Survey contractors who map pipelines, power lines and quarries need a VTOL fixed-wing survey drone. It has to lift off from a track or small clearing, with no runway or catapult, and then fly a long line on its wing. Two people bring it in a van, rig it with hand tools and service it themselves. Petrol and 24 V ground power are at hand on site.

Customers fit their own instruments, which have M4 fixings on a 75 mm grid and take 24 V, CAN and Ethernet. A stabilised camera looks down in flight; it counts as payload and must come out for other sensors. The aircraft must still be able to land if one battery fails.

It sells in the middle of its class: cost matters, but after safety and endurance. The maker has, or buys from regular suppliers, machining, welding, casting, sheet-metal work, woodwork, plastics forming and moulding, printing, extrusions, wiring and electronics. It has no composite lay-up.

| Need | Target or limit |
|---|---|
| Yearly volume | 50 |
| Payload | 10 kg, camera included |
| Take-off mass | 70 kg at most |
| Cruise with full payload | 30 m/s for 2.5 h |
| Hover with full payload | 4 min a flight |
| Clear camera view | 30° from straight down, all round |
| Manoeuvre load | 3.8 g |
| Touchdown | 1.5 m/s |
| Span in flight | 5.5 m at most |
| Packed, wings off | body with tail within 3.5 × 1.5 × 0.9 m; each wing 2.4 m long at most |
| Air | −10 to +40 °C, light rain |
| Rigging | two people, 15 min |

**Design reasoning**

## What 70 kg has to hold

I budget 50 kg empty, 5.8 kg of fuel and 10 kg of payload. That makes 65.8 kg, and I size for 66.

- Hover: 66 × 9.81 / 4 = 162 N a rotor.
- Manoeuvre: at 3.8 g each outer wing lifts a net 760 N, centred 1,450 mm from the middle.
- Touchdown: 66 × 1.5² / 2 = 74 J.

## Rise on rotors, travel on petrol

| Choice | Option | Result |
|---|---|---|
| Cruise | Multicopter | 13 kW × 2.5 h = 32 kWh, or 190 kg of battery at 0.17 kWh/kg: out |
| | Wing, all electric | 3 kW × 2.5 h = 7.5 kWh, or 44 kg of battery: out |
| | **Wing, petrol engine, electric lift** | 5.8 kg of fuel |
| Lift rotors at 70 kg | 500 mm | 4.6 kW each, but 5.9 kW in front at 40 °C with the payload forward: over a 5 kW motor's rating |
| | **660 mm** | 3.5 kW each, and 4.5 kW in front at 40 °C with the payload forward |
| Body | Engine in the nose | takes the place of the camera and air-data probes |
| | **Pusher between two booms** | each boom carries two rotors and half the tail |

The rotor powers assume 70% of ideal efficiency. The wing has 1.8 m² on a 4.92 m span, so cruise needs a lift coefficient of 647 / (551 × 1.8) = 0.65. The rotor discs stay clear of the wing in plan. The tailplane joins the fins' tops, above the propeller's disc.

The motors lean 5° outboard. Each rotor turns so that its side thrust yaws the same way as its drag.

Tank and lift batteries sit near the wing. The centre of gravity moves only 7 mm as fuel burns. Full payload brings it forward to y = 33, where the front rotors carry 57%.

That load sizes the lift motors. At 66 kg the front ones run at 3.9 kW. In thin air at 40 °C they need 3.9 × √(1.225 / 1.127) = 4.1 kW, and at 70 kg 4.1 × (70 / 66)^1.5 = 4.5 kW. A 4 kW motor would miss both, so all four are rated at 5 kW in 40 °C air. Their 37 mm stators make them 1.2 kg each, which the 50 kg includes.

## Strength in tubes, shape in thin skins

Without lay-up, moulded sandwich shells would have to be bought. I separate the jobs: stock carbon tubes take wing bending, and formed ASA gives the shape.

- **Main spar**, 45 mm square with a 2.5 mm wall: 760 × 1,350 / 5,700 = 180 MPa at the pod, before the booms' weight relieves it.
- **Outer spar**, 34.8 mm square with a 1.5 mm wall: 760 × 600 / 2,126 = 215 MPa where the joiner ends.
- **Boom beam**, 40 × 30 × 1.5 mm in 6061: full thrust of 280 N gives 280 × 640 / 1,954 = 92 MPa ahead of its doubler. It is aluminium because many bolts and leads cross it.

ASA grows more than the frame. Each boom shell is anchored at one former and slides elsewhere. At 50 °C in the sun its tail end moves 72 × 10⁻⁶ × 1,332 × 30 = 2.9 mm into a 3 mm gap. That leaves 0.1 mm for a hotter skin or a long trim, so the gap isn't shown to be enough: it must be widened before release, by trimming the shells shorter. The outer wing is held near its root in the same way.

| Pieces | Material | Process, and what it asks |
|---|---|---|
| Wing, tail, boom and pod skins | ASA, 0.8 to 1.2 mm | Vacuum forming: halves that part on one plane, with draft; the pod's flat sides are laser-cut |
| Ribs, frames, decks | Plywood | Laser cutting: flat, with slots and windows |
| Corners, cones, servo trays, hinge blocks | PA12 | Powder printing: no tools, but powder must get out |
| Beams, longerons, joiners | 6061 tube | Sawing and drilling; joiners also milled |
| Saddles, motor plates | 6061 | Sawing, milling and drilling |
| Engine cowl and pan | 5052, 0.8 mm | Pressing and folding |
| Tank | HDPE | Rotational moulding: rounded edges, even wall |

At 50 aircraft a year, forming moulds pay and injection moulds for the small parts do not.

## A wing that comes off with one bolt

A square aluminium joiner slides 182 mm into the main spar, and a 16 mm carbon tube enters the rear spar. These two take bending and twist; one M6 bolt stops the wing sliding out. A bolt through the carbon would weaken it, so the bolt stands just beyond the spar's end. The joiner's weakest section is at that hole: 760 × 840 / 3,410 = 187 MPa, against a yield of 276 MPa.

## One foot under the belly

Skids under both booms would stand wider, but would send the landing load through the wing. I use one central leg, with the two keels as rear props. Two 20 mm foam pads give 28 mm of stroke, so the mean force is (74 + 18) / 0.028 = 3.3 kN. I rate the leg at 6 kN. Its 12 mm plywood frame then sees 6,000 / 1,145 = 5 MPa in compression at the sole; bending above it needs a test.

## Hot engine, plastic neighbours

The bought 7 kW flat twin stands on four rubber mounts behind a plywood firewall with an aluminium shield. Cowl and pan are aluminium too, because the mufflers reach about 300 °C. The pan's walls stand 18 mm from the mufflers and under 2 mm from the ASA wing roots. How warm the roots get has to be measured with the engine running, and a second shield added if they soften. The 7.8 litre tank lies ahead of the firewall over a tray that drains overboard. A small header tank feeds the engine if the pickup draws air.

## What each axis needs and has

| Axis | Needed | Rated |
|---|---|---|
| Lift rotors | 5.3 N m; front 6.0 with payload forward, and 6.4 at 70 kg | 7.2 N m |
| Propeller | 3,000 / 806 = 3.7 N m | 6 N m |
| Elevator, the largest surface | 0.5 × 551 × 0.056 × 0.055 = 0.85 N m | 3 N m |
| Ailerons, rudders | less than the elevator | 3 N m |
| Camera tilt | 0.3 kg, 5 mm off balance, at 3.8 g: 0.06 N m | 0.2 N m |
| Camera pan, throttle | about 0.1 N m, estimated | 0.3 N m |

Lift motors drive directly on two 10 × 26 mm bearings. Control servos work near 1:1 through pushrods, and 4 mm pins carry the surfaces. The camera ball has its motor on one side and a 6801 bearing on the other.

Motors, servos, batteries, engine, autopilot and sensors are bought.

## Two batteries, one bus

Hover draws 4 × 3.2 kW / 52 V / 0.85 = 290 A. Two 14 Ah packs feed one fuse box, each through its own contactor and 400 A fuse. One pack can give 14 × 25 = 350 A.

Power leads and the radio's cables run through the centre wing's nose, and the servo cables and CAN trunks behind the spar. Wings and tail plug in as they slide home. No fuel hose crosses a field joint.

## Building and opening it

Longerons are clamped to the main spar first, then come frames, firewall, lower shell, leg and centre wing. Engine and booms follow. The tail is built aside and slides onto both beams; the wings come next, then tank, packs and electronics. Blades go on last.

The hood and hatch each lift off after four screws. The contactors can be reached only once tank, header tank and drip tray are out.

## Where it meets the brief

| Target | Verdict |
|---|---|
| 50 a year | Processes suit it; not costed |
| 10 kg payload | To be tested, with 5 kg at most on the forward tray: the front motors then need 3.9 of 5 kW at 15 °C and 4.1 of 5 kW at +40 °C |
| Customers' instruments | Met as drawn: two trays, each with eight M4 holes on a 75 mm grid, and a socket with 24 V 2 A, CAN and Ethernet |
| Camera comes out | Met as drawn: with the hood off, the air sample tube drawn forward and the leads above it unplugged, its deck lifts out after four screws |
| 70 kg | Not shown yet: the budget gives 65.8 kg, but its 50 kg empty has to be added up piece by piece, then weighed |
| 30 m/s for 2.5 h | To be tested: 5.8 / (0.6 kg/kWh × 3.5 kW) = 2.8 h |
| 4 min hover | To be tested: 19 of 28 Ah |
| Landing on one battery | To be tested: 350 A against 290 A, for under 3 min |
| 30° camera view | Met for the middle of the picture: both lenses clear the opening to 38° at its narrow sides |
| 3.8 g | Joiner met by calculation; carbon and glue to be tested |
| 1.5 m/s touchdown | To be tested |
| Span 5.5 m | Met, 4.92 m |
| Packed size | Met: 3.14 × 1.30 × 0.75 m with blades fore and aft; wing 2.06 m |
| −10 to +40 °C, light rain | To be tested |
| 15 min rigging | To be tested |

Besides the gap at the boom shells' ends, one weak spot must be cured before release:

- **Standing:** with full payload forward, the line from foot to keel runs only 35 mm beside the centre of gravity, which lies about 350 mm up, so a side slope of about 6° tips it onto a wing. The brief's tracks and clearings are missed wherever they slope that much, and it needs level ground until a light sprung prop under each boom widens its stance. The model doesn't have these props: their stiffness, their stroke beside the foot's 28 mm and their hold on the boom beams have to be worked out, then tried on a slope.

The next one is open too; only the last do I accept, as the brief asks for a view down:

- **Tail skins:** they are glued fast to a carbon spar and are stressed when warm. Whether they buckle between the ribs or creep has to be worked out for 50 °C; if they do, the ribs must slide on the spar, as in the wing, and the skins' ends in one tail corner, with over 2 mm of room.
- **Camera:** it sits inside the belly, protected, and cannot look ahead to the horizon.

design.py (build123d, millimetres) builds the pieces and their assembly, and ends with product, the parts list, where each made piece names the folder of its shop programs. Its other words: bodies: what moves as one, the first standing still; joins: how the copies of a body hold; joints: a tree, each at 0 in the pose drawn; loops: pins that close a linkage; cables: drawn only; order: each copy with the way it comes from, and how far; show: about six seconds of the product at work; yearly: how many are made in a year; spec: the ratings, loads, sizes and flows of such a product; drives: what moves each axis; tools: tool points with their payload; balances: it walks, flies, swims or balances. Part 1 of 6:

FILE: design.py
"""Twin-boom lift-plus-cruise survey drone. X points to port, Y aft, Z up; it stands on its belly foot and both keels."""
import math
from bisect import bisect
from functools import cache
from itertools import pairwise

from build123d import *


WING_WALL, WALL, POD_WALL, DRAFT = 0.8, 1, 1.2, 1.5  # outer wings and flaps; centre wing, tail, booms and leg; pod
BOND, SEAM = 0.15, 0.08  # glue lines: under a skin, and on each side of a parting
LEAN = math.tan(math.radians(DRAFT))
Z_SPLIT = 285
SIDES = (1, -1)  # port, starboard

# Wing rows: (x, leading edge, trailing edge, thickness as a share of the chord)
BOOM_X, BOOM_W, POD_W = 600, 47, 120
ROOT_X, TIP_X = BOOM_X + BOOM_W + 0.2, 2410
CENTRE_X = (POD_W + 0.2, BOOM_X - BOOM_W - 0.2)
CENTRE_ROWS = ((POD_W, -26, 376, 0.145), (BOOM_X - BOOM_W, -20, 420, 0.14))
OUTER_ROWS = ((ROOT_X, -18, 428, 0.14), (TIP_X, 9, 261, 0.13))
# Each tip cap ends in a seat that faces up and out, under the clear dome of its position lamp
LENS_AT, LENS_TILT, LENS, LENS_WALL, LENS_LIP = (2432, 150, 12), 50, (20, 106, 34), 1, 4  # the dome's half width, half length and height
CAP_SEAT, CAP_WALL = (22, 138, 113), 1.6  # the seat's half width, and its reach ahead of and behind the dome's middle
CAMBER, BLUNT = 0.025, 0.5  # each skin is still this thick at the trailing edge
FLARE_NOSE, FLARE_TAIL, FLARE_RUN = 24, 36, 70  # root fillets in plan

# Booms and pod, rows: (y, half width, height above or depth below the parting, corner radius).
# Each hull is a lofted nose and a run of flat faces with one corner radius.
BOOM_NOSE, BOOM_FULL, BOOM_WAIST, BOOM_END = -802, -680, 1000, 1222
CONE_Y = BOOM_END + 3  # the shells grow into this gap when they are warm
BOOM_H, BOOM_DEPTH, BOOM_END_W = 77, 20, 36
BOOM_TOP = (((BOOM_NOSE, BOOM_W, BOOM_H, 40), (BOOM_FULL, BOOM_W, BOOM_H, 28)), ((BOOM_WAIST, BOOM_W, BOOM_H), (BOOM_END, BOOM_END_W, BOOM_H)))
BOOM_PAN = (((BOOM_NOSE, BOOM_W, BOOM_DEPTH, 17), (BOOM_FULL, BOOM_W, BOOM_DEPTH, 11)), ((BOOM_WAIST, BOOM_W, BOOM_DEPTH), (BOOM_END, BOOM_END_W, BOOM_DEPTH)))
POD_NOSE, POD_FULL, HOOD_END, POD_END = -1005, -680, -360, 215
BELLY_Z, BELLY_KINK, BELLY_SLOPE = 234, -352, 3.5  # the belly rises in one plane to the trailing edge
HATCH_Z, HUMP_R, CHINE_R = 405, 62, 15
PROUD = 0.2  # the hatch's play over frames and lugs
HATCH_W = POD_W - (HATCH_Z - Z_SPLIT) * LEAN + PROUD


def belly(y):
    return BELLY_Z + max(y - BELLY_KINK, 0) * math.tan(math.radians(BELLY_SLOPE))


NOSE_PLAN = ((POD_NOSE, 36), (-960, 66), (-890, 96), (-830, 110), (-760, 118), (POD_FULL, POD_W))
PAN_DEPTH = Z_SPLIT - BELLY_Z
POD_PAN = (tuple((*plan, h, r) for plan, h, r in zip(NOSE_PLAN, (44, 49, *[PAN_DEPTH] * 4), (22, 28, 30, 26, 19, CHINE_R))),
           ((BELLY_KINK, POD_W, PAN_DEPTH), (POD_END, POD_W, Z_SPLIT - belly(POD_END))))
HOOD = (tuple((*plan, h, r) for plan, h, r in zip(NOSE_PLAN, (34, 54, 108, 163, 200, 214), (22, 38, 56, HUMP_R, HUMP_R, HUMP_R))),
        ((-640, POD_W, 214), (-402, POD_W, 226), (HOOD_END, POD_W, 194)))
HATCH = (((HOOD_END + 0.5, HATCH_W, 74, HUMP_R),), ((-20, HATCH_W, 74), (POD_END, HATCH_W, 63)))
# The engine bay is all aluminium: cowl, pan and the firewall's shield. Its sizes lie along the belly's plane.
# Cowl rows: (y, half width, height of the cheeks, height of the roof between them)
COWL_ROWS, COWL_T, COWL_R, COWL_HEEL, COWL_FLANGE, COWL_DRAFT = ((229, 142, 133, 123), (305, 170, 134, 111), (381, 158, 106, 93)), 0.8, 44, 5, 19, 3
PAN_Y, PAN_SIDE, PAN_SHELF, PAN_R, PAN_LIP = (221, COWL_ROWS[-1][0]), POD_W - 1.5, 76, (4, 1.6), (100, 17)  # inner radii at floor and at shelves and lip; the lip's half width and flat

# Tail. Fin and keel rows: (along the span, leading edge, trailing edge, thickness)
FIN_Z, FIN_CANT, FIN_SPAN = 365, 7.5, 245
FIN_ROWS = ((0, 1276, 1595, 0.105), (FIN_SPAN, 1535, 1768, 0.13))
TAIL_LE, TAIL_TE, TAIL_T, CORNER_R = 1572, 1787, 0.14, 50
CONE_ROWS = ((CONE_Y, BOOM_END_W, BOOM_H, 28, BOOM_DEPTH, 11), (1310, 30, 75, 22, 16, 11), (1400, 19, 66, 14, 10, 8), (1480, 6, 52, 4, 4, 3))
KEEL_Z, KEEL_CANT, KEEL_SPAN = 262, 3, 259
KEEL_ROWS = ((0, 1230, 1510, 0.11), (KEEL_SPAN, 1256, 1340, 0.2))
# Belly leg and foot: (depth, leading edge, trailing edge, thickness)
LEG_H, PAD_T, FOOT_H = 144, 20, 64
LEG_ROWS = ((0, -202, 366, 0.345), (10, -184, 348, 0.325), (24, -173, 324, 0.315), (50, -164, 284, 0.315), (95, -158, 222, 0.335), (LEG_H, -156, 164, 0.365))
FOOT_ROWS = ((0, *LEG_ROWS[-1][1:]), (22, -153, 146, 0.38), (42, -140, 112, 0.4), (56, -118, 72, 0.42), (FOOT_H, -84, 18, 0.44))

SPAR_Y, SPAR_Z, SPAR, SPAR_WALL, SPAR_END, REAR_END = 110, 295, 45, 2.5, BOOM_X + 2, ROOT_X - 0.7
SPAR_TOP, FIREWALL_T = SPAR_Z + SPAR / 2, 12
REAR_Y, REAR_Z, REAR_D, REAR_WALL = 265, 293, 20, 1.8
BEAM_W, BEAM_H, BEAM_WALL, BEAM_Y = 40, 30, 1.5, (-660, 1275)
BEAM_TOP = SPAR_TOP + BEAM_H
LONGERON_X, LONGERON_W, LONGERON_H, LONGERON_WALL, LONGERON_Y = 100, 20, 40, 2, (-775, POD_END - FIREWALL_T)
LONGERON_TOP = SPAR_TOP + LONGERON_H
SADDLE_BOLTS, REAR_BOLTS = (-32.5, 32.5), (-19, 19)
DOUBLER_W, DOUBLER_T = 36, 5  # inside each beam, under the heads of its four bolts
JOINER, JOINER_WALL, JOINER_X, WING_BOLT_X = 40, 2.5, (420, 850), BOOM_X + 9.5
JOINER_FIT, DRAG_D, DRAG_X, DRAG_SEAT = SPAR - 2 * SPAR_WALL - 0.3, 16, (560, 970), (16.5, 90, 18.5)  # the seat's bore, depth and countersink
# The outer wing's spar steps down once: (side, middle height, from, to). The larger tube is sold 0.2 under, to telescope; a sleeve holds the smaller one in it
OUTER_SPAR, TIP_SPAR, CARBON_WALL, SLEEVE_L = (34.8, SPAR_Z, 690, 1490), (22, 292, 1340, 2300), 1.5, 150
RIB_T, ROOT_RIB_T = 4, 6
CENTRE_RIBS, OUTER_RIBS, TAIL_RIBS = (200, 470), (800, 960, 1130, 1300, 1470, 1660, 1840, 2060, 2290), (0, 170, 345)
STRIP_X, STRIP_DEPTH, STRIP_T = (724, TIP_X - 15), 18, 0.8  # laps the seam of the outer wing's nose from inside
LAP_DEPTH, FIN_LAP_DEPTH, LAP_T, CENTRE_LAP_T, TAIL_LAPS = 18, 24, 1.2, 1.6, 3  # the same for centre wing, tailplane and fins
LAP_TURN = 45  # the centre wing's lap lies corner to corner in the printer
SEAM_X, SEAM_Z = POD_W - 2 * POD_WALL - 0.45, (-13, 13)  # inner face and edges of the strips that lap the pod's pan and sides
POWER_WAY, SIGNAL_WAY, WAY_Z = 52, 180, 295  # cable ways before and behind the main spar
# Wings and tail plug in as they slide home: each socket floats on its foot under the boom's beam
PLUG, PLUG_NOSE, SOCKET_L, PLUG_Z, TAIL_SCREWS, TAIL_SCREW_Z = (36, 20, 30), (30, 14, 12), 42, 296, (1238, 1261), 354
TAIL_SPAR_Y, TAIL_SPAR_D, SPIGOT = 1612, 16, 8
FIN_SPAR_SHARE, FIN_SPAR_ENDS = 0.22, (-36, FIN_SPAN + 14)
POST_Y, POST_D, POST_ENDS = 1304, 12, (-32, 150)

# Lift and cruise drives
ROTOR_Y, ROTOR_R = (-580, 840), 330
ROTOR_TURN = (53, 52, 183, -51)  # as parked: port front, port rear, starboard front, starboard rear
CANT = 5  # the motors lean outboard; their side thrust adds 23 N m of yaw to the 12 N m of their drag
PLATE_W, PLATE_L, PLATE_H, PLATE_SCREWS, PLATE_GRIP = 52, 128, 11, (-53, 53), 5.5
SEAT_W, SEAT_H, MOTOR_GRIP, MOTOR_SINK = 68, 7, 4.8, 12  # each motor stands sunk into its boom, on countersunk screws
MOTOR_D, MOTOR_H, MOTOR_CIRCLE, HUB_CIRCLE, HUB_H, CLAMP_T = 84, 53, 50, 23, 10, 3  # 4 x M5 on 50 below, 4 x M4 on 23 above
STATOR_D, STATOR_L, LEAD_HOLE = 76, 37, 20  # 16 kPa in the air gap in hover
COVER_Y, COVER_W, COVER_L, COVER_T, COVER_SCREWS = (-490, 835), 62, 300, 1.8, (24, 140)
ESC_W, ESC_L, ESC_H, ESC_SCREWS, ESC_Y, PHASE_X, PHASE_Y = 48, 110, 24, (12, 45), 60, (-12, 0, 12), 25
# Only the former at ANCHOR_Y is glued to the beam; the others slide on it with the shells
FORMER_T, ANCHOR_Y, PAN_FORMER_Y, TAIL_FORMER_Y = 7, -110, 470, 1142
NOSE_FORMER_Y, *BAY_FORMER_Y = (y + s * COVER_SCREWS[1] for y in COVER_Y for s in (-1, 1))
FORMER_Y, PAN_SCREW_Y = sorted((*BAY_FORMER_Y, ANCHOR_Y, PAN_FORMER_Y)), (ANCHOR_Y, PAN_FORMER_Y, TAIL_FORMER_Y)
PROP_Y, PROP_Z, PROP_R, PROP_HUB, PROP_CIRCLE, PROP_TURN = 416, 394, 228, 26, 34, 7  # hub 6 x M5 on 34, pilot 10
MOUNT_H, MOUNT_X, MOUNT_Z, ENGINE_PLATE = 20, 40, 45, 6  # engine mount 4 x M6 on 80 x 90
THROTTLE_Y, THROTTLE_DROP = 312, 58

# Control surfaces: two like skins on a carbon tube, one section for all five
FLAP_R, FLAP_CHORD, FLAP_TUBE, FLAP_RIB_T, FLAP_SPIGOT, HORN_RIB_T, PIN_D, PIN_L, PIN_IN = 7.5, 55, 13, 6, 14, 10, 4, 24, 16
AILERON_X, AILERON_SERVO_X = (1590, 2375), 1922
AILERON_L, ELEVATOR_L, RUDDER_L, RUDDER_MID = 786, 1018, 200, 119
FLAP_L = {"aileron": AILERON_L, "elevator": ELEVATOR_L, "rudder": RUDDER_L}
ELEVATOR_SERVO_X = 240
# The rudder's servo lies square to the fin's root, and its rod runs with the wind, on ball links; the horn is longer by the hinge's sweep, so this too is 1:1
RUDDER_HATCH, RUDDER_ARM, BALL_D, BALL_L, BALL_BORE = (40.5, 1480), 29, 7, 8, 3.05
BLOCK_T, END_PLAY, COVE, HINGE_SPAR_T = 8, 0.5, 10, 6
ARM, ROD_L, ARM_X = 24, 75, 20  # servo arm and horn are alike, so the linkage is 1:1
TRAY_W, TRAY_L, TRAY_T, TRAY_SCREWS, FRAME_LAP, FRAME_BOND = 66, 74, 1.5, (22, 33), 7, 0.19
SERVO_AXIS = (-10, 10)  # servo pocket 40 x 20
ACCESS_AT = (1530, 178)

# Inside the pod
FRAME_T, DECK_T = 6, 4
FRAME_Y = {"nose": -769, "bay": -582, "hood": -357, "tank": -135}  # aft faces
LEG_FRAME_Y, LEG_FRAME_T, LEG_FRAME_W = -38, 12, 152
# The lift packs slide aft into their sockets, and a stop is screwed down before them
PACK, PACK_Y, PACK_Z, PACK_STRAPS, PACK_PLUG, PACK_SOCKET = (85, 200, 120), -243, 262, (-57, 57), (52, 20, 18), (60, 30, 16)
STOP_PLAY, STOP_Z, STOP_WEDGE = 0.2, (302, 330), (4, 10)
# The payload rides on two like trays, one above the packs and one in the hump, with 8 L of room in all; the hump takes 5 kg at most. A tube leads outside air to it from the inlet.
# The turret counts as payload: a mapping camera or lidar head takes its place over the belly opening. The centre of gravity lies at y = 103 empty, 96 with full fuel
# and 33 with the full payload too: 30 to 12% of the mean chord, ahead of the neutral point at 45%, and no rotor pair lifts over 57%
PAYLOAD_POSTS, POST_H, PAYLOAD_T, PAYLOAD_GRID = (-335, -165), 30, 3, (75, 75)  # an instrument takes up to 8 x M4 on a 75 grid
HUMP_SHIFT, HUMP_POST_H, SAMPLE_D, SAMPLE_Y, SAMPLE_EYE = -222, 45, 12, (-798, -569), 16
# The fuel, 7.8 L, lies in one tank over the spar, and 0.2 L in a header tank behind it. Their bay is shut off by the tank frame, the firewall and a tray that drains overboard;
# it is filled from outside. A felt clunk on a loose hose follows the fuel, and the header feeds the engine for five minutes if it draws air
RESERVE_D, RESERVE_H, RESERVE_AT, RESERVE_EARS, CLUNK, CLUNK_Y = 50, 100, (168, 334), ((-32, 420), (32, 420)), (17, 24), 0
TANK_W, TANK_FOOT, TANK_Y, TANK_H, TANK_SHOULDER, TANK_R, TANK_EDGE, TANK_WALL, TANK_STRAPS = 224, 170, (-130, 192), 142, 42, 56, 16, 2.5, (-68, 45)
GUTTER_W, GUTTER_Y, GUTTER_H, FILLER_Y, FILLER_NECK = 88, 60, TANK_H - 8, 85, 20
DRIP_W, DRIP_Y, DRIP_H, DRIP_WALL, DRAIN_AT, DRAIN_D, BREATHER_AT, UNION_Z = 178, (-134, 201), 20, 1.5, (-74, 190), 8, (96, 194), 352
STRAP_W, STRAP_T = 25, 1.5
DECK_Y, DECK_SCREWS = (-579, -366), tuple(y + HUMP_SHIFT for y in PAYLOAD_POSTS)
BOARD, BOARD_AT, BOARD_HOLES, SPACER_H = (160, 96, 1.6), (0, -426), (75, 43), 9
HEADERS = {"main": (70, -30), "backup": (70, -18), "port servos": (70, 0), "port trunk": (70, 23), "starboard servos": (-70, -24), "starboard trunk": (-70, 2), "starboard coil": (-70, 26),
           "autopilot": (-47, -41), "autopilot supply": (-21, -41), "radio": (-5, -41), "air data": (10, -41), "flow": (25, -41), "turret": (40, -41), "satellite": (55, -41),
           "port coil": (-60, 41), "transponder": (-43, 41), "rangefinder": (-30, 41), "stop": (-19, 41), "payload": (-7, 41), "charger": (8, 41), "power unit": (22, 41), "fuel": (36, 41), "engine": (55, 41)}
# The fans of power unit and charger draw on the inlet and the belly opening, and blow through their fins and a duct out of the hood's port side: 35 K of rise at 40 W
OUTLET_Y, OUTLET_Z, OUTLET_D, OUTLET_PITCH, OUTLET_COUNT, DUCT_WALL = -509, (296, 309), 10, 13.5, 8, 1.2
HOOD_LUGS, HATCH_LUGS, LUG_L = (-603, -470), (-300, 110), 24
HOOD_SCREW_Z, HATCH_SCREW_Z = LONGERON_TOP + 9, HATCH_Z + 6
ARMING_AT, ARMING_DOOR, BEZEL_T, KILL_AT = (-238, 304), (-238, 332, 44, 80), 2, (-335, 303)
SWITCH_AT = (ARMING_AT[0], 382)  # main switch, above the bezel; the ground supply's socket faces the arming plug from the port side

# Camera bay; the ball lies wholly inside, so the opening limits its view to about 55 degrees from straight down
BAY_Y, BAY_W, BAY_L = -677, 134, 150
BALL_Z, BALL_R, BALL_FLAT, TURRET_CIRCLE = 282, 48, 36, 100  # turret plate 4 x M4 on 100
TURRET_SCREWS, DAMPER_H = (-745, -640), 12
PAN_D, PAN_H, PAN_TOP, PAN_BOTTOM = 60, 22.5, 44, 32
TILT_D, TILT_H, TILT_CIRCLE, YOKE_X, YOKE_T = 42, 17, 24, 53, 7
TURRET_Z = LONGERON_TOP + DECK_T + DAMPER_H

# Probe head, aerials and sensors
HEAD_Z, HEAD_DROOP, MOUNT_L, UNIT_D, UNIT_L = 256, 4, 63, 50, 72  # the probes point a little down, into the air of the cruise
MOUNT_ROWS, MOUNT_WALL = ((0.1, 72, 78, 22, -5), (24, 66, 74, 29, -11), (45, 57, 62, 27, -23)), 2  # (ahead of the nose, width, height, corner radius, middle above the parting)
PITOT_D, PITOT_END, GUST_AT, GUST_ENDS, GUST_SLEEVE = 14, 334, (43, 2), (12, 350), (34, 64)
SHIELD_X, SHIELD_Y, INLET_Z = 19, -1043, 428
WHIPS = ((-BOOM_X, 1165), (BOOM_X, 1118), (-BOOM_X, 1079))
MODEM_Y, TRANSPONDER_AT = 1030, (-60, -395)
BLISTER_Y, ALTIMETER_AT, STROBE_AT, LANDING_Y, VENT_AT = -30, (-592, 70), (606, 154), (-328, -196), (BOOM_X, -296)
RANGER_AT, NOSE_PORT_AT, BELLY_AERIAL_AT = (-25, -498), (0, -902), (-60, -440)
BELLY_DRAINS, BELLY_DRAIN_D = ((-65, -550), (0, -280)), 8  # under the avionics and between the lift packs
MOTOR_VENTS, VENT_D = ((-1, -662, 330), (-1, -652, 330), (-1, -642, 330), (-1, 866, 330), (-1, 876, 330), (1, 837, 310), (1, 837, 320)), 7  # (outboard 1 or inboard -1, y, z)
GNSS_AT, GNSS_Z, LAMP_Y, BEACON_AT, BEACON_H = (540, 1655), 672, -15, (2423, 30), 22


def steps(a, b, count, power=1.0):
    return [a + (b - a) * (k / count) ** power for k in range(count + 1)]


def solve(f, a, b):
    low = f(a) > 0
    for _ in range(36):
        a, b = (m, b) if (f(m := (a + b) / 2) > 0) == low else (a, m)
    return a


def through(rows, x):
    """The row at x, on curves that pass through all rows and never overshoot them."""
    rates = [[(v - u) / (b[0] - a[0]) for u, v in zip(a, b)] for a, b in pairwise(rows)]
    slopes = [rates[0], *([2 * p * q / (p + q) if p * q > 0 else 0 for p, q in zip(a, b)] for a, b in pairwise(rates)), rates[-1]]
    k = min(max(bisect([r[0] for r in rows], x) - 1, 0), len(rows) - 2)
    h = rows[k + 1][0] - rows[k][0]
    t = (x - rows[k][0]) / h
    return [(1 + 2 * t) * (1 - t) ** 2 * a + t * (1 - t) ** 2 * h * p + t * t * (3 - 2 * t) * b + t * t * (t - 1) * h * q
            for a, b, p, q in zip(rows[k], rows[k + 1], slopes[k], slopes[k + 1])][1:]


def block(x0, x1, y0, y1, z0, z1):
    return Solid.make_box(abs(x1 - x0), abs(y1 - y0), abs(z1 - z0), Plane((min(x0, x1), min(y0, y1), min(z0, z1))))


def rod(a, b, d):
    a, b = Vector(a), Vector(b)
    return Solid.make_cylinder(d / 2, (b - a).length, Plane(a, z_dir=b - a))


def circle_of(d, count, start=45):
    return [(d / 2 * math.cos(t), d / 2 * math.sin(t)) for t in (math.radians(start + 360 * k / count) for k in range(count))]


def corners_of(x, y):
    return [(i * x, j * y) for j in (-1, 1) for i in SIDES]


def point(place, *p):
    return (place * Pos(*p)).position


def way(place, *v):
    return point(place, *v) - place.position


def facing(at, z_dir):
    return Plane(at, z_dir=z_dir).location


def across(place):
    """The same place on the other side, for a piece that is symmetric or mirrored about its own YZ."""
    plane, flip = Plane(place), lambda v: Vector(-v.X, v.Y, v.Z)
    return Plane(flip(plane.origin), -flip(plane.x_dir), flip(plane.z_dir)).location


def both(*places):
    return [*places, *map(across, places)]


def other_hand(part):
    with BuildPart() as other:
        add(part.mirror(Plane.YZ))
    return other.part


# ---------------------------------------------------------------- lifting surfaces
def panel(rows, camber=0.0, flares=(), run=FLARE_RUN):
    """A surface as a function of its span: leading edge, trailing edge, thickness and camber in mm."""
    def at(x):
        le, te, share = through(rows, x)
        thick = through([(r[0], r[3] * (r[2] - r[1])) for r in rows], x)[0] if len(rows) == 2 else share * (te - le)
        grow = [(max(1 - (x - root) * toward / run, 0) ** 2, nose, tail) for root, toward, nose, tail in flares]
        return le - sum(g * n for g, n, _ in grow), te + sum(g * t for g, _, t in grow), thick, camber * (te - le)
    return at


CENTRE = panel(CENTRE_ROWS, CAMBER, ((CENTRE_X[0], 1, FLARE_NOSE, 0), (CENTRE_X[1], -1, FLARE_NOSE, FLARE_TAIL)))
OUTER = panel(OUTER_ROWS, CAMBER, ((ROOT_X, 1, FLARE_NOSE, FLARE_TAIL),))
FIN, KEEL, LEG, FOOT = panel(FIN_ROWS), panel(KEEL_ROWS), panel(LEG_ROWS), panel(FOOT_ROWS)
TAIL = panel([(x, TAIL_LE, TAIL_TE, TAIL_T) for x in (0, 1)])


def wall_of(surface):
    return WING_WALL if surface is OUTER else WALL


def foil_point(surface, x, u, side, inset=0.0):
    """A point of the four-digit NACA section at x: u runs 0 to 1 from nose to tail, side is 1 above and -1 below; inset is square to the skin."""
    def spot(x, u):
        le, te, thick, camber = surface(x)
        s = u * u
        half = 5 * thick * (0.2969 * u - 0.126 * s - 0.3516 * s ** 2 + 0.2843 * s ** 3 - 0.1036 * s ** 4) + BLUNT * s
        return complex(le + (te - le) * s, camber * 4.2 * s * (1 - s) * (1.2 - 0.5 * s) + side * half)
    p = spot(x, u)
    if inset:
        along = spot(x, u + 1e-4) - spot(x, u - 1e-4)
        inward = along / abs(along) * -1j * side
        p += inward * inset * math.hypot(1, ((spot(x + 0.01, u) - spot(x - 0.01, u)) / 0.02 / inward).real)
    return Vector(x, p.real, p.imag)


def foil_height(surface, x, y, side, inset=0.0):
    return foil_point(surface, x, solve(lambda u: foil_point(surface, x, u, side, inset).Y - y, 0, 1), side, inset).Z


def level(p, z=0.0):
    return Vector(p.X, p.Y, z)


def half_points(surface, x, side, count, inset=0.0):
    """One side of a section, from the nose to the trailing edge; with an inset, to where it meets the chord plane again."""
    end = solve(lambda u: foil_point(surface, x, u, side, inset).Z, 0.6, 1) if inset else 1
    points = [foil_point(surface, x, u, side, inset) for u in steps(0, end, count)]
    return [level(points[0]), *points[1:-1], level(points[-1]) if inset else points[-1]]


def round_points(surface, x, count, inset=0.0, tail=1.2):
    """A whole section, from below its trailing edge round the nose; it ends where it is as thick as tail."""
    end = solve(lambda u: foil_point(surface, x, u, 1, inset).Z - foil_point(surface, x, u, -1, inset).Z - tail, 0.6, 1)
    return [foil_point(surface, x, abs(u), 1 if u >= 0 else -1, inset) for u in steps(-end, end, count)]


def spline(points):
    return Edge.make_spline(points, parameters=list(range(len(points))))


def whole_foil(surface, x, inset=0.0):
    points = round_points(surface, x, 24, inset)
    return Wire([spline(points), Edge.make_line(points[-1], points[0])])


def bow(a, middle, b):
    """Control points of the parabola through three points; of the line, if they lie in one."""
    return (a, b) if (middle - (a + b) / 2).length < 0.02 else (a, middle * 2 - (a + b) / 2, b)


def bows(points):
    return [(a, m * 2 - (a + b) / 2, b) for a, m, b in zip(points[::2], points[1::2], points[2::2])]


def swept(section, stations):
    """A loft, bay by bay, through sections that are closed chains of short curves."""
    faces = []
    for a, b in pairwise(stations):
        curves = list(zip(section(a), section((a + b) / 2), section(b)))
        ruled = all(len(bow(*column)) == 2 for rows in curves for column in zip(*rows))
        for near, middle, far in curves:
            net = [near, far] if ruled else [near, [m * 2 - (p + q) / 2 for p, m, q in zip(near, middle, far)], far]
            faces.append(Face.make_bezier_surface([list(row) for row in net]))
    ends = [Face(Wire([Edge.make_bezier(*c) if len(c) > 2 else Edge.make_line(*c) for c in section(x)])) for x in (stations[0], stations[-1])]
    solid = Solid(Shell(faces + ends))
    return solid if solid.volume > 0 else Solid(solid.wrapped.Reversed())


def half_skin(surface, stations, side, count=44):
    """A half shell with a glue land along each edge."""
    def section(x):
        outer, inner = half_points(surface, x, side, 2 * count), half_points(surface, x, side, 2 * count, wall_of(surface))[::-1]
        return [*bows(outer), *pairwise([outer[-1], level(outer[-1]), inner[0]]), *bows(inner), (inner[-1], outer[0])]
    return swept(section, stations)


def foil_body(surface, stations, inset=0.0):
    return Solid.make_loft([whole_foil(surface, x, inset) for x in stations], ruled=len(stations) == 2)


def faceted(sections):
    """A hidden room of a printed piece, through polygons."""
    faces = [Face(Wire.make_polygon(end)) for end in (sections[0], sections[-1])]
    for near, far in pairwise(sections):
        for (a, b), (c, d) in zip(pairwise([*near, near[0]]), pairwise([*far, far[0]])):
            flat = abs((b - a).cross(c - a).normalized().dot(d - a)) < 1e-8
            faces += [Face(Wire.make_polygon(p)) for p in ([(a, b, d, c)] if flat else [(a, b, d), (a, d, c)])]
    solid = Solid(Shell(faces))
    return solid if solid.volume > 0 else Solid(solid.wrapped.Reversed())


def foil_room(surface, stations, inset):
    return faceted([round_points(surface, x, 16, inset, 2) for x in stations])


def nose_points(surface, x, aft, gap, count=30):
    """The room between two skins, from their nose back to y = aft."""
    inset = wall_of(surface) + gap
    end = [solve(lambda u: foil_point(surface, x, u, side, inset).Y - aft, 0, 1) for side in SIDES]
    return [foil_point(surface, x, abs(u) * end[u < 0], 1 if u >= 0 else -1, inset) for u in steps(-1, 1, count)]


def spigot(surface, x0, x1, aft):
    """A plug that fits between two skins."""
    return faceted([nose_points(surface, x, aft, 0.25) for x in (x0, x1)])


# ---------------------------------------------------------------- hulls
def hull_row(shape, y, inset=0.0):
    """Half width, height and corner radius at y; inset is square to the skin."""
    nose, run = shape

    def outside(y):
        if y >= nose[-1][0] or len(nose) == 1:
            a, b = next((p for p in pairwise([nose[-1], *run]) if y <= p[1][0]), [nose[-1], *run][-2:])
            return [*(u + (v - u) * (y - a[0]) / (b[0] - a[0]) for u, v in zip(a[1:3], b[1:3])), nose[-1][3]]
        dome = math.sqrt(max(1 - ((BOOM_FULL - y) / (BOOM_FULL - BOOM_NOSE)) ** 2, 0)) if nose[0][0] == BOOM_NOSE else 1
        return [v * dome for v in through(nose, y)]
    w, h, r = outside(y)
    if not inset:
        return w, h, r
    if y == nose[-1][0]:
        return round(w - inset, 2), round(h - inset, 2), r - inset
    near = [(outside(y + inset * math.sin(t)), inset * math.cos(t)) for t in steps(-1.5, 1.5, 60)]
    wi, hi = (round(min(row[i] - d for row, d in near), 2) for i in (0, 1))
    return wi, hi, min(r - inset, 0.9 * wi, 0.95 * hi) if y < nose[-1][0] else r - inset


def hull_corners(y, w, h, side, past=0.0):
    return [Vector(x, y, side * z) for x, z in ((w + LEAN * past, -past), (w - LEAN * h, h), (LEAN * h - w, h), (-w - LEAN * past, -past))]


def hull_face(y, w, h, r, side, past=0.0):
    face = Face(Wire.make_polygon(hull_corners(y, w, h, side, past)))
    return face.fillet_2d(r, [v for v in face.vertices() if v.Z * side > h / 2])


def hull(shape, side, wall=0.0, past=0.0):
    """The solid half of a hull, or the room inside a wall; it runs on by past beyond the parting and the open ends."""
    nose, run = shape
    first, full = nose[0][0], nose[-1][0]
    kinks = [full - past * (len(nose) == 1), *(r[0] - wall * 0.35 * (r[0] == HOOD[1][1][0]) for r in run[:-1]), run[-1][0] + past]
    ends = [hull_face(y, *hull_row(shape, y, wall)[:2], nose[-1][3] - wall, side, past) for y in kinks]
    bays = [Solid.extrude(a, b.center() - a.center()) if abs(a.area - b.area) < 1e-6 else Solid.make_loft([a.outer_wire(), b.outer_wire()], ruled=True) for a, b in pairwise(ends)]
    if len(nose) > 1:
        stations = steps(first + wall + 0.6, full, 11, 1.8) if first == BOOM_NOSE else steps(first - past, full, 10)
        bays.append(Solid.make_loft([hull_face(y, *hull_row(shape, y, wall), side, past).outer_wire() for y in stations]))
    return bays[0].fuse(*bays[1:]).solid() if len(bays) > 1 else bays[0]


def hull_outline(top, pan):
    """A whole section as a flat face, x across and y above the parting: top and pan are (half width, height, radius)."""
    (w, h, r), (_, depth, chine) = top, pan
    face = Face(Wire.make_polygon([(w, 0), (w - LEAN * h, h), (LEAN * h - w, h), (-w, 0), (LEAN * depth - w, -depth), (w - LEAN * depth, -depth)]))
    face = face.fillet_2d(r, [v for v in face.vertices() if v.Y > 1])
    return face.fillet_2d(chine, [v for v in face.vertices() if v.Y < -1])


def pod_outline(y0, y1, inset=POD_WALL + BOND):
    """The largest frame that fits in the pod from y0 to y1."""
    def top(y):
        if y <= HOOD_END:
            return hull_row(HOOD, y, inset)
        _, h, r = hull_row(HATCH, y, inset + PROUD)
        return POD_W - inset, h + HATCH_Z - Z_SPLIT, r
    tops, pans = [top(y) for y in (y0, min(max(HOOD_END, y0), y1), y1)], [hull_row(POD_PAN, y, inset) for y in (y0, y1)]
    least = lambda rows: (min(r[0] for r in rows), min(r[1] for r in rows), max(r[2] for r in rows))
    return hull_outline(least(tops), least(pans))


# ---------------------------------------------------------------- frames of the limbs
WING = Pos(0, 0, Z_SPLIT)
BOOM_AT = both(Pos(BOOM_X, 0, Z_SPLIT))
FIN_AT = Pos(BOOM_X, 0, FIN_Z) * Rot(0, -90 - FIN_CANT, 0)  # port fin: X up the span, Z inboard
KEEL_AT = [Pos(s * BOOM_X, 0, KEEL_Z) * Rot(0, 90 - s * KEEL_CANT, 0) for s in SIDES]  # X down the span
BELLY = Pos(0, 0, belly(0)) * Rot(BELLY_SLOPE, 0, 0)
LEG_AT = BELLY * Pos(0, 0, -BOND) * Rot(0, 90, 0)  # X down the leg
CORNER_AXIS = point(FIN_AT, FIN_SPAN, 0, CORNER_R)
TAIL_X, TAIL_Z = CORNER_AXIS.X, CORNER_AXIS.Z + CORNER_R
TAIL_AT = Pos(0, 0, TAIL_Z)
CENTRE_BAYS = (CENTRE_X[0], CENTRE_X[0] + FLARE_RUN, CENTRE_X[1] - FLARE_RUN, CENTRE_X[1])
OUTER_BAYS = (ROOT_X, ROOT_X + FLARE_RUN, TIP_X)
FIN_BAYS, TAIL_BAYS, LEG_STATIONS = (0.2, FIN_SPAN - 0.2), (0.2 - TAIL_X, TAIL_X - 0.2), steps(0, LEG_H, 11, 1.4)


def upright(y, z=Z_SPLIT):
    """The place of a frame that stands across the aircraft with its aft face at y."""
    return Pos(0, y, z) * Rot(90, 0, 0)


def athwart(x, y, z):
    """Z to port, Y up."""
    return Plane((x, y, z), (0, 1, 0), (1, 0, 0)).location


def rib_places(x, t=RIB_T):
    return [athwart(at, 0, Z_SPLIT) for at in (x, -x - t)]


def hinge_frame(surface, x0, x1, middle):
    """X along a hinge that runs beside the trailing edge, Y aft through the flap; middle is measured along that edge from x0."""
    a, b = (Vector(x, surface(x)[1], 0) for x in (x0, x1))
    along = (b - a).normalized()
    edge, ahead = a + along * middle, Vector(along.Y, -along.X, 0)
    hinge = edge + ahead * FLAP_CHORD
    hinge += Vector(0, 0, sum(foil_height(surface, hinge.X, hinge.Y, side) for side in SIDES) / 2)
    return Plane(hinge, along, along.cross(edge - hinge)).location


def skin_depth(surface, hinge, x, y, side, inset=0.0):
    """How far above (1) or below (-1) a flap's middle plane the skin lies, at x and y of its hinge frame."""
    def off(d):
        p = point(hinge, x, y, side * d)
        return p.Z - foil_height(surface, p.X, p.Y, side, inset)
    depth = 0.0
    for _ in range(4):
        depth -= side * off(depth)
    return depth


def tray_frame(surface, hinge, x, y=None):
    """A hatch on the lower skin, Z inward. Without y, where the servo's shaft lies one pushrod ahead of the hinge."""
    def place(y):
        fore, middle, aft = (skin_depth(surface, hinge, x, y + d, -1) for d in (-20, 0, 20))
        return Pos(x, y, -middle) * Rot(math.degrees(math.atan2(fore - aft, 40)), 0, 0)
    if y is None:
        y = -ROD_L
        for _ in range(5):
            shaft = point(place(y), 0, *SERVO_AXIS)
            y += math.hypot(shaft.Y, shaft.Z) - ROD_L
    return hinge * place(y)


# Hinges and servo hatches in their limb's frame
AILERON = hinge_frame(OUTER, *AILERON_X, AILERON_L / 2 + 5)
ELEVATOR = hinge_frame(TAIL, 0, 1, 0)
RUDDER = hinge_frame(FIN, 0, FIN_SPAN, RUDDER_MID)
AILERON_SERVO = AILERON_SERVO_X - AILERON.position.X
AILERON_TRAY = tray_frame(OUTER, AILERON, AILERON_SERVO)
ELEVATOR_TRAY = tray_frame(TAIL, ELEVATOR, ELEVATOR_SERVO_X)
RUDDER_TRAY = tray_frame(FIN, Pos(), *RUDDER_HATCH)
RUDDER_SWEEP = RUDDER.orientation.Z
RUDDER_HORN_X = (RUDDER_HATCH[0] + ARM_X + BALL_L / 2 - RUDDER.position.X) / math.cos(math.radians(RUDDER_SWEEP))
LINK_ENDS = (point(RUDDER_TRAY, ARM_X + BALL_L / 2, *SERVO_AXIS) - (0, 0, ARM), point(RUDDER, RUDDER_HORN_X, 0, -RUDDER_ARM))
LINK_L = (LINK_ENDS[1] - LINK_ENDS[0]).length
ACCESS = tray_frame(OUTER, AILERON, *tuple(point(AILERON.inverse(), *ACCESS_AT, 0))[:2])
STARBOARD_FIN = Pos(-BOOM_X, 0, FIN_Z) * Rot(0, FIN_CANT - 90, 0)  # X up the span, Z outboard


# ---------------------------------------------------------------- openings in the formed skins, seen along their pull
def flat(place):
    """That place dropped onto the parting plane."""
    x = way(place, 1, 0, 0)
    return Pos(place.position.X, place.position.Y) * Rot(0, 0, math.degrees(math.atan2(x.Y, x.X)))


def window(place, w, length, r):
    face = Face.make_rect(w, length)
    return place * (face.fillet_2d(r, face.vertices()) if r else face)


def disc(x, y, d):
    return Pos(x, y) * Face(Wire.make_circle(d / 2))


def flap_notch(hinge, length):
    return window(flat(hinge) * Pos(0, 50 - COVE + 1), length + 2 * (END_PLAY + BLOCK_T + 0.7), 100, 2)


def tray_opening(tray):
    return window(flat(tray), TRAY_W + 0.4, TRAY_L + 0.7, 4)


PAN_SCREWS = [(s * COVER_SCREWS[0], y) for y in PAN_SCREW_Y for s in SIDES]
BOOM_BOLT_Y = (*(SPAR_Y + d for d in SADDLE_BOLTS), *(REAR_Y + d for d in REAR_BOLTS))
BOLT_WAY = 12  # plugged holes above the boom's bolts


def motor_opening(y):
    """Clears the motor plate, and widens round the motor's foot."""
    steps = ((SEAT_W / 2, SEAT_W / 2 + 4, 5), ((PLATE_W + 1) / 2, SEAT_W / 2 + 4, 1.5), ((PLATE_W + 1) / 2, (PLATE_L + 5) / 2, 16.5))
    corners = [(i * x, j * dy, r) for i, j in ((1, 1), (-1, 1), (-1, -1), (1, -1)) for x, dy, r in steps[::i * j]]
    face = Face(Wire.make_polygon([(x, y + dy) for x, dy, _ in corners]))
    for x, dy, r in corners:
        face = face.fillet_2d(r, [face.vertices().sort_by_distance((x, y + dy, 0))[0]])
    return face


def boom_openings(s):
    """Under the boom on side s: the controller bays, and the holes (x, y, d) for screws, aerials and leads."""
    bays = [window(Pos(0, y), ESC_W + 4, 2 * COVER_SCREWS[1] - 24, 4) for y in COVER_Y]
    holes = [(x, y + dy, 3.4) for y in COVER_Y for x, dy in corners_of(*COVER_SCREWS)] + [(x, y, 3.4) for x, y in PAN_SCREWS] + [(s * (WING_BOLT_X - BOOM_X), SPAR_Y, 13), (0, BLISTER_Y, 6.5)]
    fittings = [(*w, 6.5) for w in WHIPS] + [(*VENT_AT, 12), (ALTIMETER_AT[0], ALTIMETER_AT[1] - 14, 6.5), (STROBE_AT[0], STROBE_AT[1] + 12, 6.5), (-BOOM_X, LANDING_Y[0] + 60, 6.5)]
    return bays, holes + [(x - s * BOOM_X, y, d) for x, y, d in fittings if x * s > 0]


OPENINGS = {
    "outer top": [flap_notch(AILERON, AILERON_L)],
    "outer bottom": [flap_notch(AILERON, AILERON_L), tray_opening(AILERON_TRAY), tray_opening(ACCESS)],
    "tail bottom": [tray_opening(ELEVATOR_TRAY)],
    "fin outside": [flap_notch(RUDDER, RUDDER_L)],
    "fin inside": [flap_notch(RUDDER, RUDDER_L), tray_opening(RUDDER_TRAY)],
    "boom top": [motor_opening(y) for y in ROTOR_Y],
    "pod pan": [window(Pos(0, BAY_Y), BAY_W, BAY_L, 8), window(Pos(0, LEG_FRAME_Y - LEG_FRAME_T / 2), LEG_FRAME_W + 8, LEG_FRAME_T + 4, 3.5)],
}
PAN_HOLES = [(*RANGER_AT, 20), (*NOSE_PORT_AT, 12), (*BELLY_AERIAL_AT, 6.5), *((*at, BELLY_DRAIN_D) for at in BELLY_DRAINS)]
FUEL_OUTLETS = [(*DRAIN_AT, 9), (*BREATHER_AT, 8)]  # beside the leg
# Notches in both rims of a hull, behind the wing roots: (y, width, depth)
SPAR_NOTCH = (SPAR_Y, SPAR + 1, Z_SPLIT - SPAR_Z + SPAR / 2 + 0.5)
RIM_NOTCHES = {
    "boom top": [(POWER_WAY, 44, 22), (SPAR_Y, SPAR + 1, SPAR_TOP - Z_SPLIT + 0.5), (SIGNAL_WAY, 42, 22), (REAR_Y, REAR_D + 2, REAR_Z - Z_SPLIT + 10.5)],
    "boom pan": [SPAR_NOTCH, (REAR_Y, REAR_D + 2, 2.5)],
    "pod pan": [SPAR_NOTCH],
}
TAIL_TRIM = TAIL_TE - FLAP_CHORD - COVE + 1


def opened(body, openings=(), notches=(), side=1, holes=()):
    """A formed shell with its routed openings, rim notches and drilled holes."""
    with BuildPart() as shell:
        add(body)
        add(block(-2500, 2500, -1100, 1900, -SEAM, SEAM), mode=Mode.SUBTRACT)
        if openings:
            with BuildSketch():
                add(openings)
            extrude(amount=250, both=True, mode=Mode.SUBTRACT)
        for y, width, depth in notches:
            add(block(-130, 130, y - width / 2, y + width / 2, -side, side * depth), mode=Mode.SUBTRACT)
        if holes:
            add([rod((x, y, 0), (x, y, side * 250), d) for x, y, d in holes], mode=Mode.SUBTRACT)
    return shell.part


def hull_shell(shape, side, wall):
    return hull(shape, side).cut(hull(shape, side, wall, 1)).solid()


# ---------------------------------------------------------------- skins
@cache
def make_port_centre_top():
    return opened(half_skin(CENTRE, CENTRE_BAYS, 1))


@cache
def make_port_centre_bottom():
    return opened(half_skin(CENTRE, CENTRE_BAYS, -1))


@cache
def make_port_wing_top():
    return opened(half_skin(OUTER, OUTER_BAYS, 1), OPENINGS["outer top"])


@cache
def make_port_wing_bottom():
    return opened(half_skin(OUTER, OUTER_BAYS, -1), OPENINGS["outer bottom"])


def make_starboard_centre_top():
    return other_hand(make_port_centre_top())


def make_starboard_centre_bottom():
    return other_hand(make_port_centre_bottom())


def make_starboard_wing_top():
    return other_hand(make_port_wing_top())


def make_starboard_wing_bottom():
    return other_hand(make_port_wing_bottom())


STRIP_ENDS = [Vector(x, OUTER(x)[0] + STRIP_DEPTH, 0) for x in STRIP_X]
STRIP_ALONG, STRIP_L = (STRIP_ENDS[1] - STRIP_ENDS[0]).normalized(), (STRIP_ENDS[1] - STRIP_ENDS[0]).length
STRIP = Plane(STRIP_ENDS[0], STRIP_ALONG, (-STRIP_ALONG.Y, STRIP_ALONG.X, 0)).location  # X along the leading edge, Z aft; the rims lie in XY


def strip_points(along, gap, past=0.0):
    """The strip is a little blunter than the skins, and leaves room for a bead of glue behind their seam."""
    x = STRIP_X[0] + along * STRIP_ALONG.X
    return [Vector(along, -p.Z, (p.Y - OUTER(x)[0] - STRIP_DEPTH) * 0.95) for p in nose_points(OUTER, x, OUTER(x)[0] + STRIP_DEPTH + past, gap)]


@cache
def make_port_nose_strip():
    def section(along):
        outer, inner = strip_points(along, BOND), strip_points(along, BOND + STRIP_T)[::-1]
        return [*bows(outer), (outer[-1], inner[0]), *bows(inner), (inner[-1], outer[0])]
    with BuildPart() as strip:
        add(swept(section, (0, STRIP_L)))
    return strip.part


def make_starboard_nose_strip():
    return other_hand(make_port_nose_strip())


def lap_wall(surface):
    return CENTRE_LAP_T if surface is CENTRE else LAP_T


def nose_lap(surface, stations, depth=LAP_DEPTH):
    """Both skins are glued on to it, and it keeps their edges in line."""
    def section(x):
        aft = surface(x)[0] + depth
        outer, inner = nose_points(surface, x, aft, BOND), nose_points(surface, x, aft, BOND + lap_wall(surface), 8)[::-1]
        return [*bows(outer), (outer[-1], inner[0]), *bows(inner), (inner[-1], outer[0])]
    with BuildPart() as lap:
        add(swept(section, stations))
    return lap.part


def lap_relief(surface, x):
    """What a rib's nose leaves to the lap."""
    aft = surface(x)[0] + LAP_DEPTH
    return window(Pos(aft + 1 - 50, 0), 100, 100, 0) - arc_face([(p.Y, p.Z) for p in nose_points(surface, x, aft + 3, 2 * BOND + lap_wall(surface))])


@cache
def make_port_centre_lap():
    with BuildPart() as lap:
        add(nose_lap(CENTRE, CENTRE_BAYS).rotate(Axis.Z, LAP_TURN))
    return lap.part


def make_starboard_centre_lap():
    return other_hand(make_port_centre_lap())


TAIL_LAP_PITCH = 2 * (TAIL_X - SPIGOT - 0.3) / TAIL_LAPS


def make_tail_lap():
    return nose_lap(TAIL, (BOND - TAIL_LAP_PITCH / 2, TAIL_LAP_PITCH / 2 - BOND))


def make_fin_lap():
    return nose_lap(FIN, (SPIGOT + 0.5, FIN_SPAN - SPIGOT - 0.5), FIN_LAP_DEPTH)


def tail_skin(side, openings=()):
    return opened(half_skin(TAIL, TAIL_BAYS, side).split(Plane.XZ.offset(-TAIL_TRIM), Keep.TOP), openings)


def make_tail_top():
    return tail_skin(1)


def make_tail_bottom():
    return tail_skin(-1, OPENINGS["tail bottom"])


@cache
def make_starboard_fin_outside():
    return opened(half_skin(FIN, FIN_BAYS, 1, count=30), OPENINGS["fin outside"])


@cache
def make_starboard_fin_inside():
    return opened(half_skin(FIN, FIN_BAYS, -1, count=30), OPENINGS["fin inside"])


def make_port_fin_outside():
    return other_hand(make_starboard_fin_outside())


def make_port_fin_inside():
    return other_hand(make_starboard_fin_inside())


def leg_half(side):
    def section(x):
        outer, inner = spline(half_points(LEG, x, side, 12)), spline(half_points(LEG, x, side, 12, WALL)[::-1])
        return Wire([outer, *Wire.make_polygon([outer @ 1, level(outer @ 1), inner @ 0], close=False).edges(), inner, Edge.make_line(inner @ 1, outer @ 0)])
    return Solid.make_loft([section(x) for x in LEG_STATIONS])


def make_port_leg_shell():
    return opened(leg_half(1))


def make_starboard_leg_shell():
    return opened(leg_half(-1))


@cache
def make_port_boom_top():
    with BuildPart() as top:
        add(opened(hull_shell(BOOM_TOP, 1, WALL), OPENINGS["boom top"], RIM_NOTCHES["boom top"], holes=[(0, y, BOLT_WAY) for y in BOOM_BOLT_Y]))
        add([rod((s * BOOM_W, y, z - Z_SPLIT), (s * (BOOM_W - 6), y, z - Z_SPLIT), VENT_D) for s, y, z in MOTOR_VENTS], mode=Mode.SUBTRACT)
    return top.part


def make_starboard_boom_top():
    return other_hand(make_port_boom_top())


def boom_pan(s):
    bays, holes = boom_openings(s)
    return opened(hull_shell(BOOM_PAN, -1, WALL), bays, RIM_NOTCHES["boom pan"], -1, holes)

def make_port_boom_pan():
    return boom_pan(1)


def make_starboard_boom_pan():
    return boom_pan(-1)


def make_pod_pan():
    return opened(hull_shell(POD_PAN, -1, POD_WALL), OPENINGS["pod pan"], RIM_NOTCHES["pod pan"], -1, PAN_HOLES + FUEL_OUTLETS)


def pod_side_at(y, z, s=1):
    """A place on the pod's leaning side, Z outward and Y up."""
    port = Plane((POD_W - (z - Z_SPLIT) * LEAN, y, z), (0, 1, 0), (1, 0, LEAN)).location
    return port if s > 0 else across(port)


HOOD_SCREW_AT = both(*(pod_side_at(y, HOOD_SCREW_Z) for y in HOOD_LUGS))
HATCH_SCREW_AT = both(*(pod_side_at(y, HATCH_SCREW_Z) * Pos(0, 0, PROUD) for y in HATCH_LUGS))
OUTLET_AT = [pod_side_at(OUTLET_Y + OUTLET_PITCH * (k - (OUTLET_COUNT - 1) / 2), z) for z in OUTLET_Z for k in range(OUTLET_COUNT)]
INLET_Y, INLET_D, INLET_L = -911, 20, 110


def make_hood():
    with BuildPart() as hood:
        add(opened(hull_shell(HOOD, 1, POD_WALL)))
        add([WING.inverse() * at * rod((0, 0, -6), (0, 0, 3), 4.5) for at in HOOD_SCREW_AT], mode=Mode.SUBTRACT)
        add([WING.inverse() * at * rod((0, 0, -6), (0, 0, 3), OUTLET_D) for at in OUTLET_AT], mode=Mode.SUBTRACT)
        add(rod((0, INLET_Y, INLET_Z - Z_SPLIT), (0, INLET_Y + INLET_L + 10, INLET_Z - Z_SPLIT), INLET_D + 0.2), mode=Mode.SUBTRACT)
    return hood.part


def make_hatch():
    with BuildPart() as hatch:
        add(hull_shell(HATCH, 1, POD_WALL))
        add([Pos(0, 0, -HATCH_Z) * at * rod((0, 0, -6), (0, 0, 3), 4.5) for at in HATCH_SCREW_AT], mode=Mode.SUBTRACT)
        add(rod((0, FILLER_Y, 0), (0, FILLER_Y, 100), FILLER_NECK + 2), mode=Mode.SUBTRACT)
    return hatch.part


def pod_side(s):
    """Flat side of the pod between pan and hatch; x runs aft, y up from the parting."""
    with BuildPart() as side:
        with BuildSketch():
            with Locations((HOOD_END + 0.5, 0.1)):
                Rectangle(POD_END - HOOD_END - 0.5, HATCH_Z - Z_SPLIT - 0.3, align=Align.MIN)
            for y, width, depth in RIM_NOTCHES["boom top"][:3]:
                with Locations((y, 0)):
                    Rectangle(width, 2 * depth, mode=Mode.SUBTRACT)
            for (y, z), d in ((ARMING_AT, 16.2), (KILL_AT, 12.2), (SWITCH_AT, 12.2)) if s < 0 else ((ARMING_AT, 16.2),):
                with Locations((y, z - Z_SPLIT)):
                    Circle(d / 2, mode=Mode.SUBTRACT)
        extrude(amount=POD_WALL)
    return side.part


def make_port_pod_side():
    return pod_side(1)


def make_starboard_pod_side():
    return pod_side(-1)


def make_seam_strip():
    """Runs from the hood frame to the wing's root, and passes under the nuts of the switches; x runs aft, y up from the parting."""
    front, end, (low, high) = FRAME_Y["hood"] + 0.3, POWER_WAY - RIM_NOTCHES["boom top"][0][1] / 2 - 0.5, SEAM_Z
    nuts = [disc(y, z - Z_SPLIT, d) for (y, z), d in ((ARMING_AT, 31), (KILL_AT, 24))]
    return plate(window(Pos((front + end) / 2, (low + high) / 2), end - front, high - low, 2), nuts, POD_WALL)


# ---------------------------------------------------------------- engine bay
def cowl_row(y):
    """On the parabola through the three rows."""
    t = (y - COWL_ROWS[1][0]) / (COWL_ROWS[1][0] - COWL_ROWS[0][0])
    return [m + (b - a) / 2 * t + ((a + b) / 2 - m) * t * t for a, m, b in zip(*COWL_ROWS)][1:]


def cowl_line(y, lift=0.0, flange=COWL_FLANGE):
    """The cowl's inside at y, from flange to flange, or what lies lift outside it: flange, wall and cheek with their curves, then a wave down to the roof."""
    w, cheek, roof = cowl_row(y)
    top = w - cheek * math.tan(math.radians(COWL_DRAFT))
    edge, foot, shoulder, up = Vector(w + flange, y, 0), Vector(w, y, 0), Vector(top, y, cheek), Vector(0, 0, 1)
    inward, rise = Vector(-1, 0, 0), (shoulder - foot).normalized()
    out = Vector(rise.Z, 0, -rise.X)
    mitre = (up + out) / (1 + up.dot(out)) * lift
    heel = (foot - inward * COWL_HEEL + up * lift, foot + mitre, foot + rise * COWL_HEEL + out * lift)
    corner = (shoulder - rise * COWL_R + out * lift, shoulder + mitre, shoulder + inward * COWL_R + up * lift)
    wave = (corner[-1], *(Vector(share * (top - COWL_R), y, z + lift) for share, z in ((0.6, cheek), (0.5, roof), (0.1, roof))))
    port = [(edge + up * lift, heel[0]), heel, (heel[-1], corner[0]), corner, wave]
    starboard = [[Vector(-p.X, p.Y, p.Z) for p in reversed(curve)] for curve in reversed(port)]
    return [*port, (wave[-1], starboard[0][0]), *starboard]


# Four M4 hold the cowl's flanges on the pan's shelves, in clinch nuts
COWL_AT, CLINCH_HOLE = BELLY * Pos(0, 0, PAN_SHELF), 5.4
COWL_SCREWS = [(s * (round(cowl_row(y)[0]) + 11), y) for y in (246, 367) for s in SIDES]


def make_engine_cowl():
    """A cheek rises over each cylinder; it takes in air beside the hatch, and lets it out at the propeller."""
    def section(y):
        outer, inner = cowl_line(y, COWL_T), [curve[::-1] for curve in cowl_line(y)[::-1]]
        return [*outer, (outer[-1][-1], inner[0][0]), *inner, (inner[-1][-1], outer[0][0])]
    with BuildPart() as cowl:
        add(swept(section, (COWL_ROWS[0][0], COWL_ROWS[-1][0])))
        with Locations([(x, y, COWL_T) for x, y in COWL_SCREWS]):
            Hole(2.25, 2)
    return cowl.part


LIP_ANGLE = 90 + BELLY_SLOPE
LIP_FOLD = (POD_END + (PAN_R[1] + COWL_T) * (1 + math.sin(math.radians(BELLY_SLOPE)))) / math.cos(math.radians(BELLY_SLOPE))
LIP = Pos(0, LIP_FOLD, PAN_R[1] + COWL_T) * Rot(-LIP_ANGLE, 0, 0) * Pos(0, 0, -PAN_R[1] - COWL_T)  # the lip's own flat, from the end of its bend toward -Y
LIP_SCREWS, PAN_SPAR = [(s * 80, -11) for s in SIDES], tuple(point(BELLY.inverse(), 0, REAR_Y, REAR_Z))[1:]
SHELF_EDGE = [(cowl_row(y)[0] + COWL_FLANGE, y) for y in (PAN_Y[0], sum(PAN_Y) / 2, PAN_Y[1])]
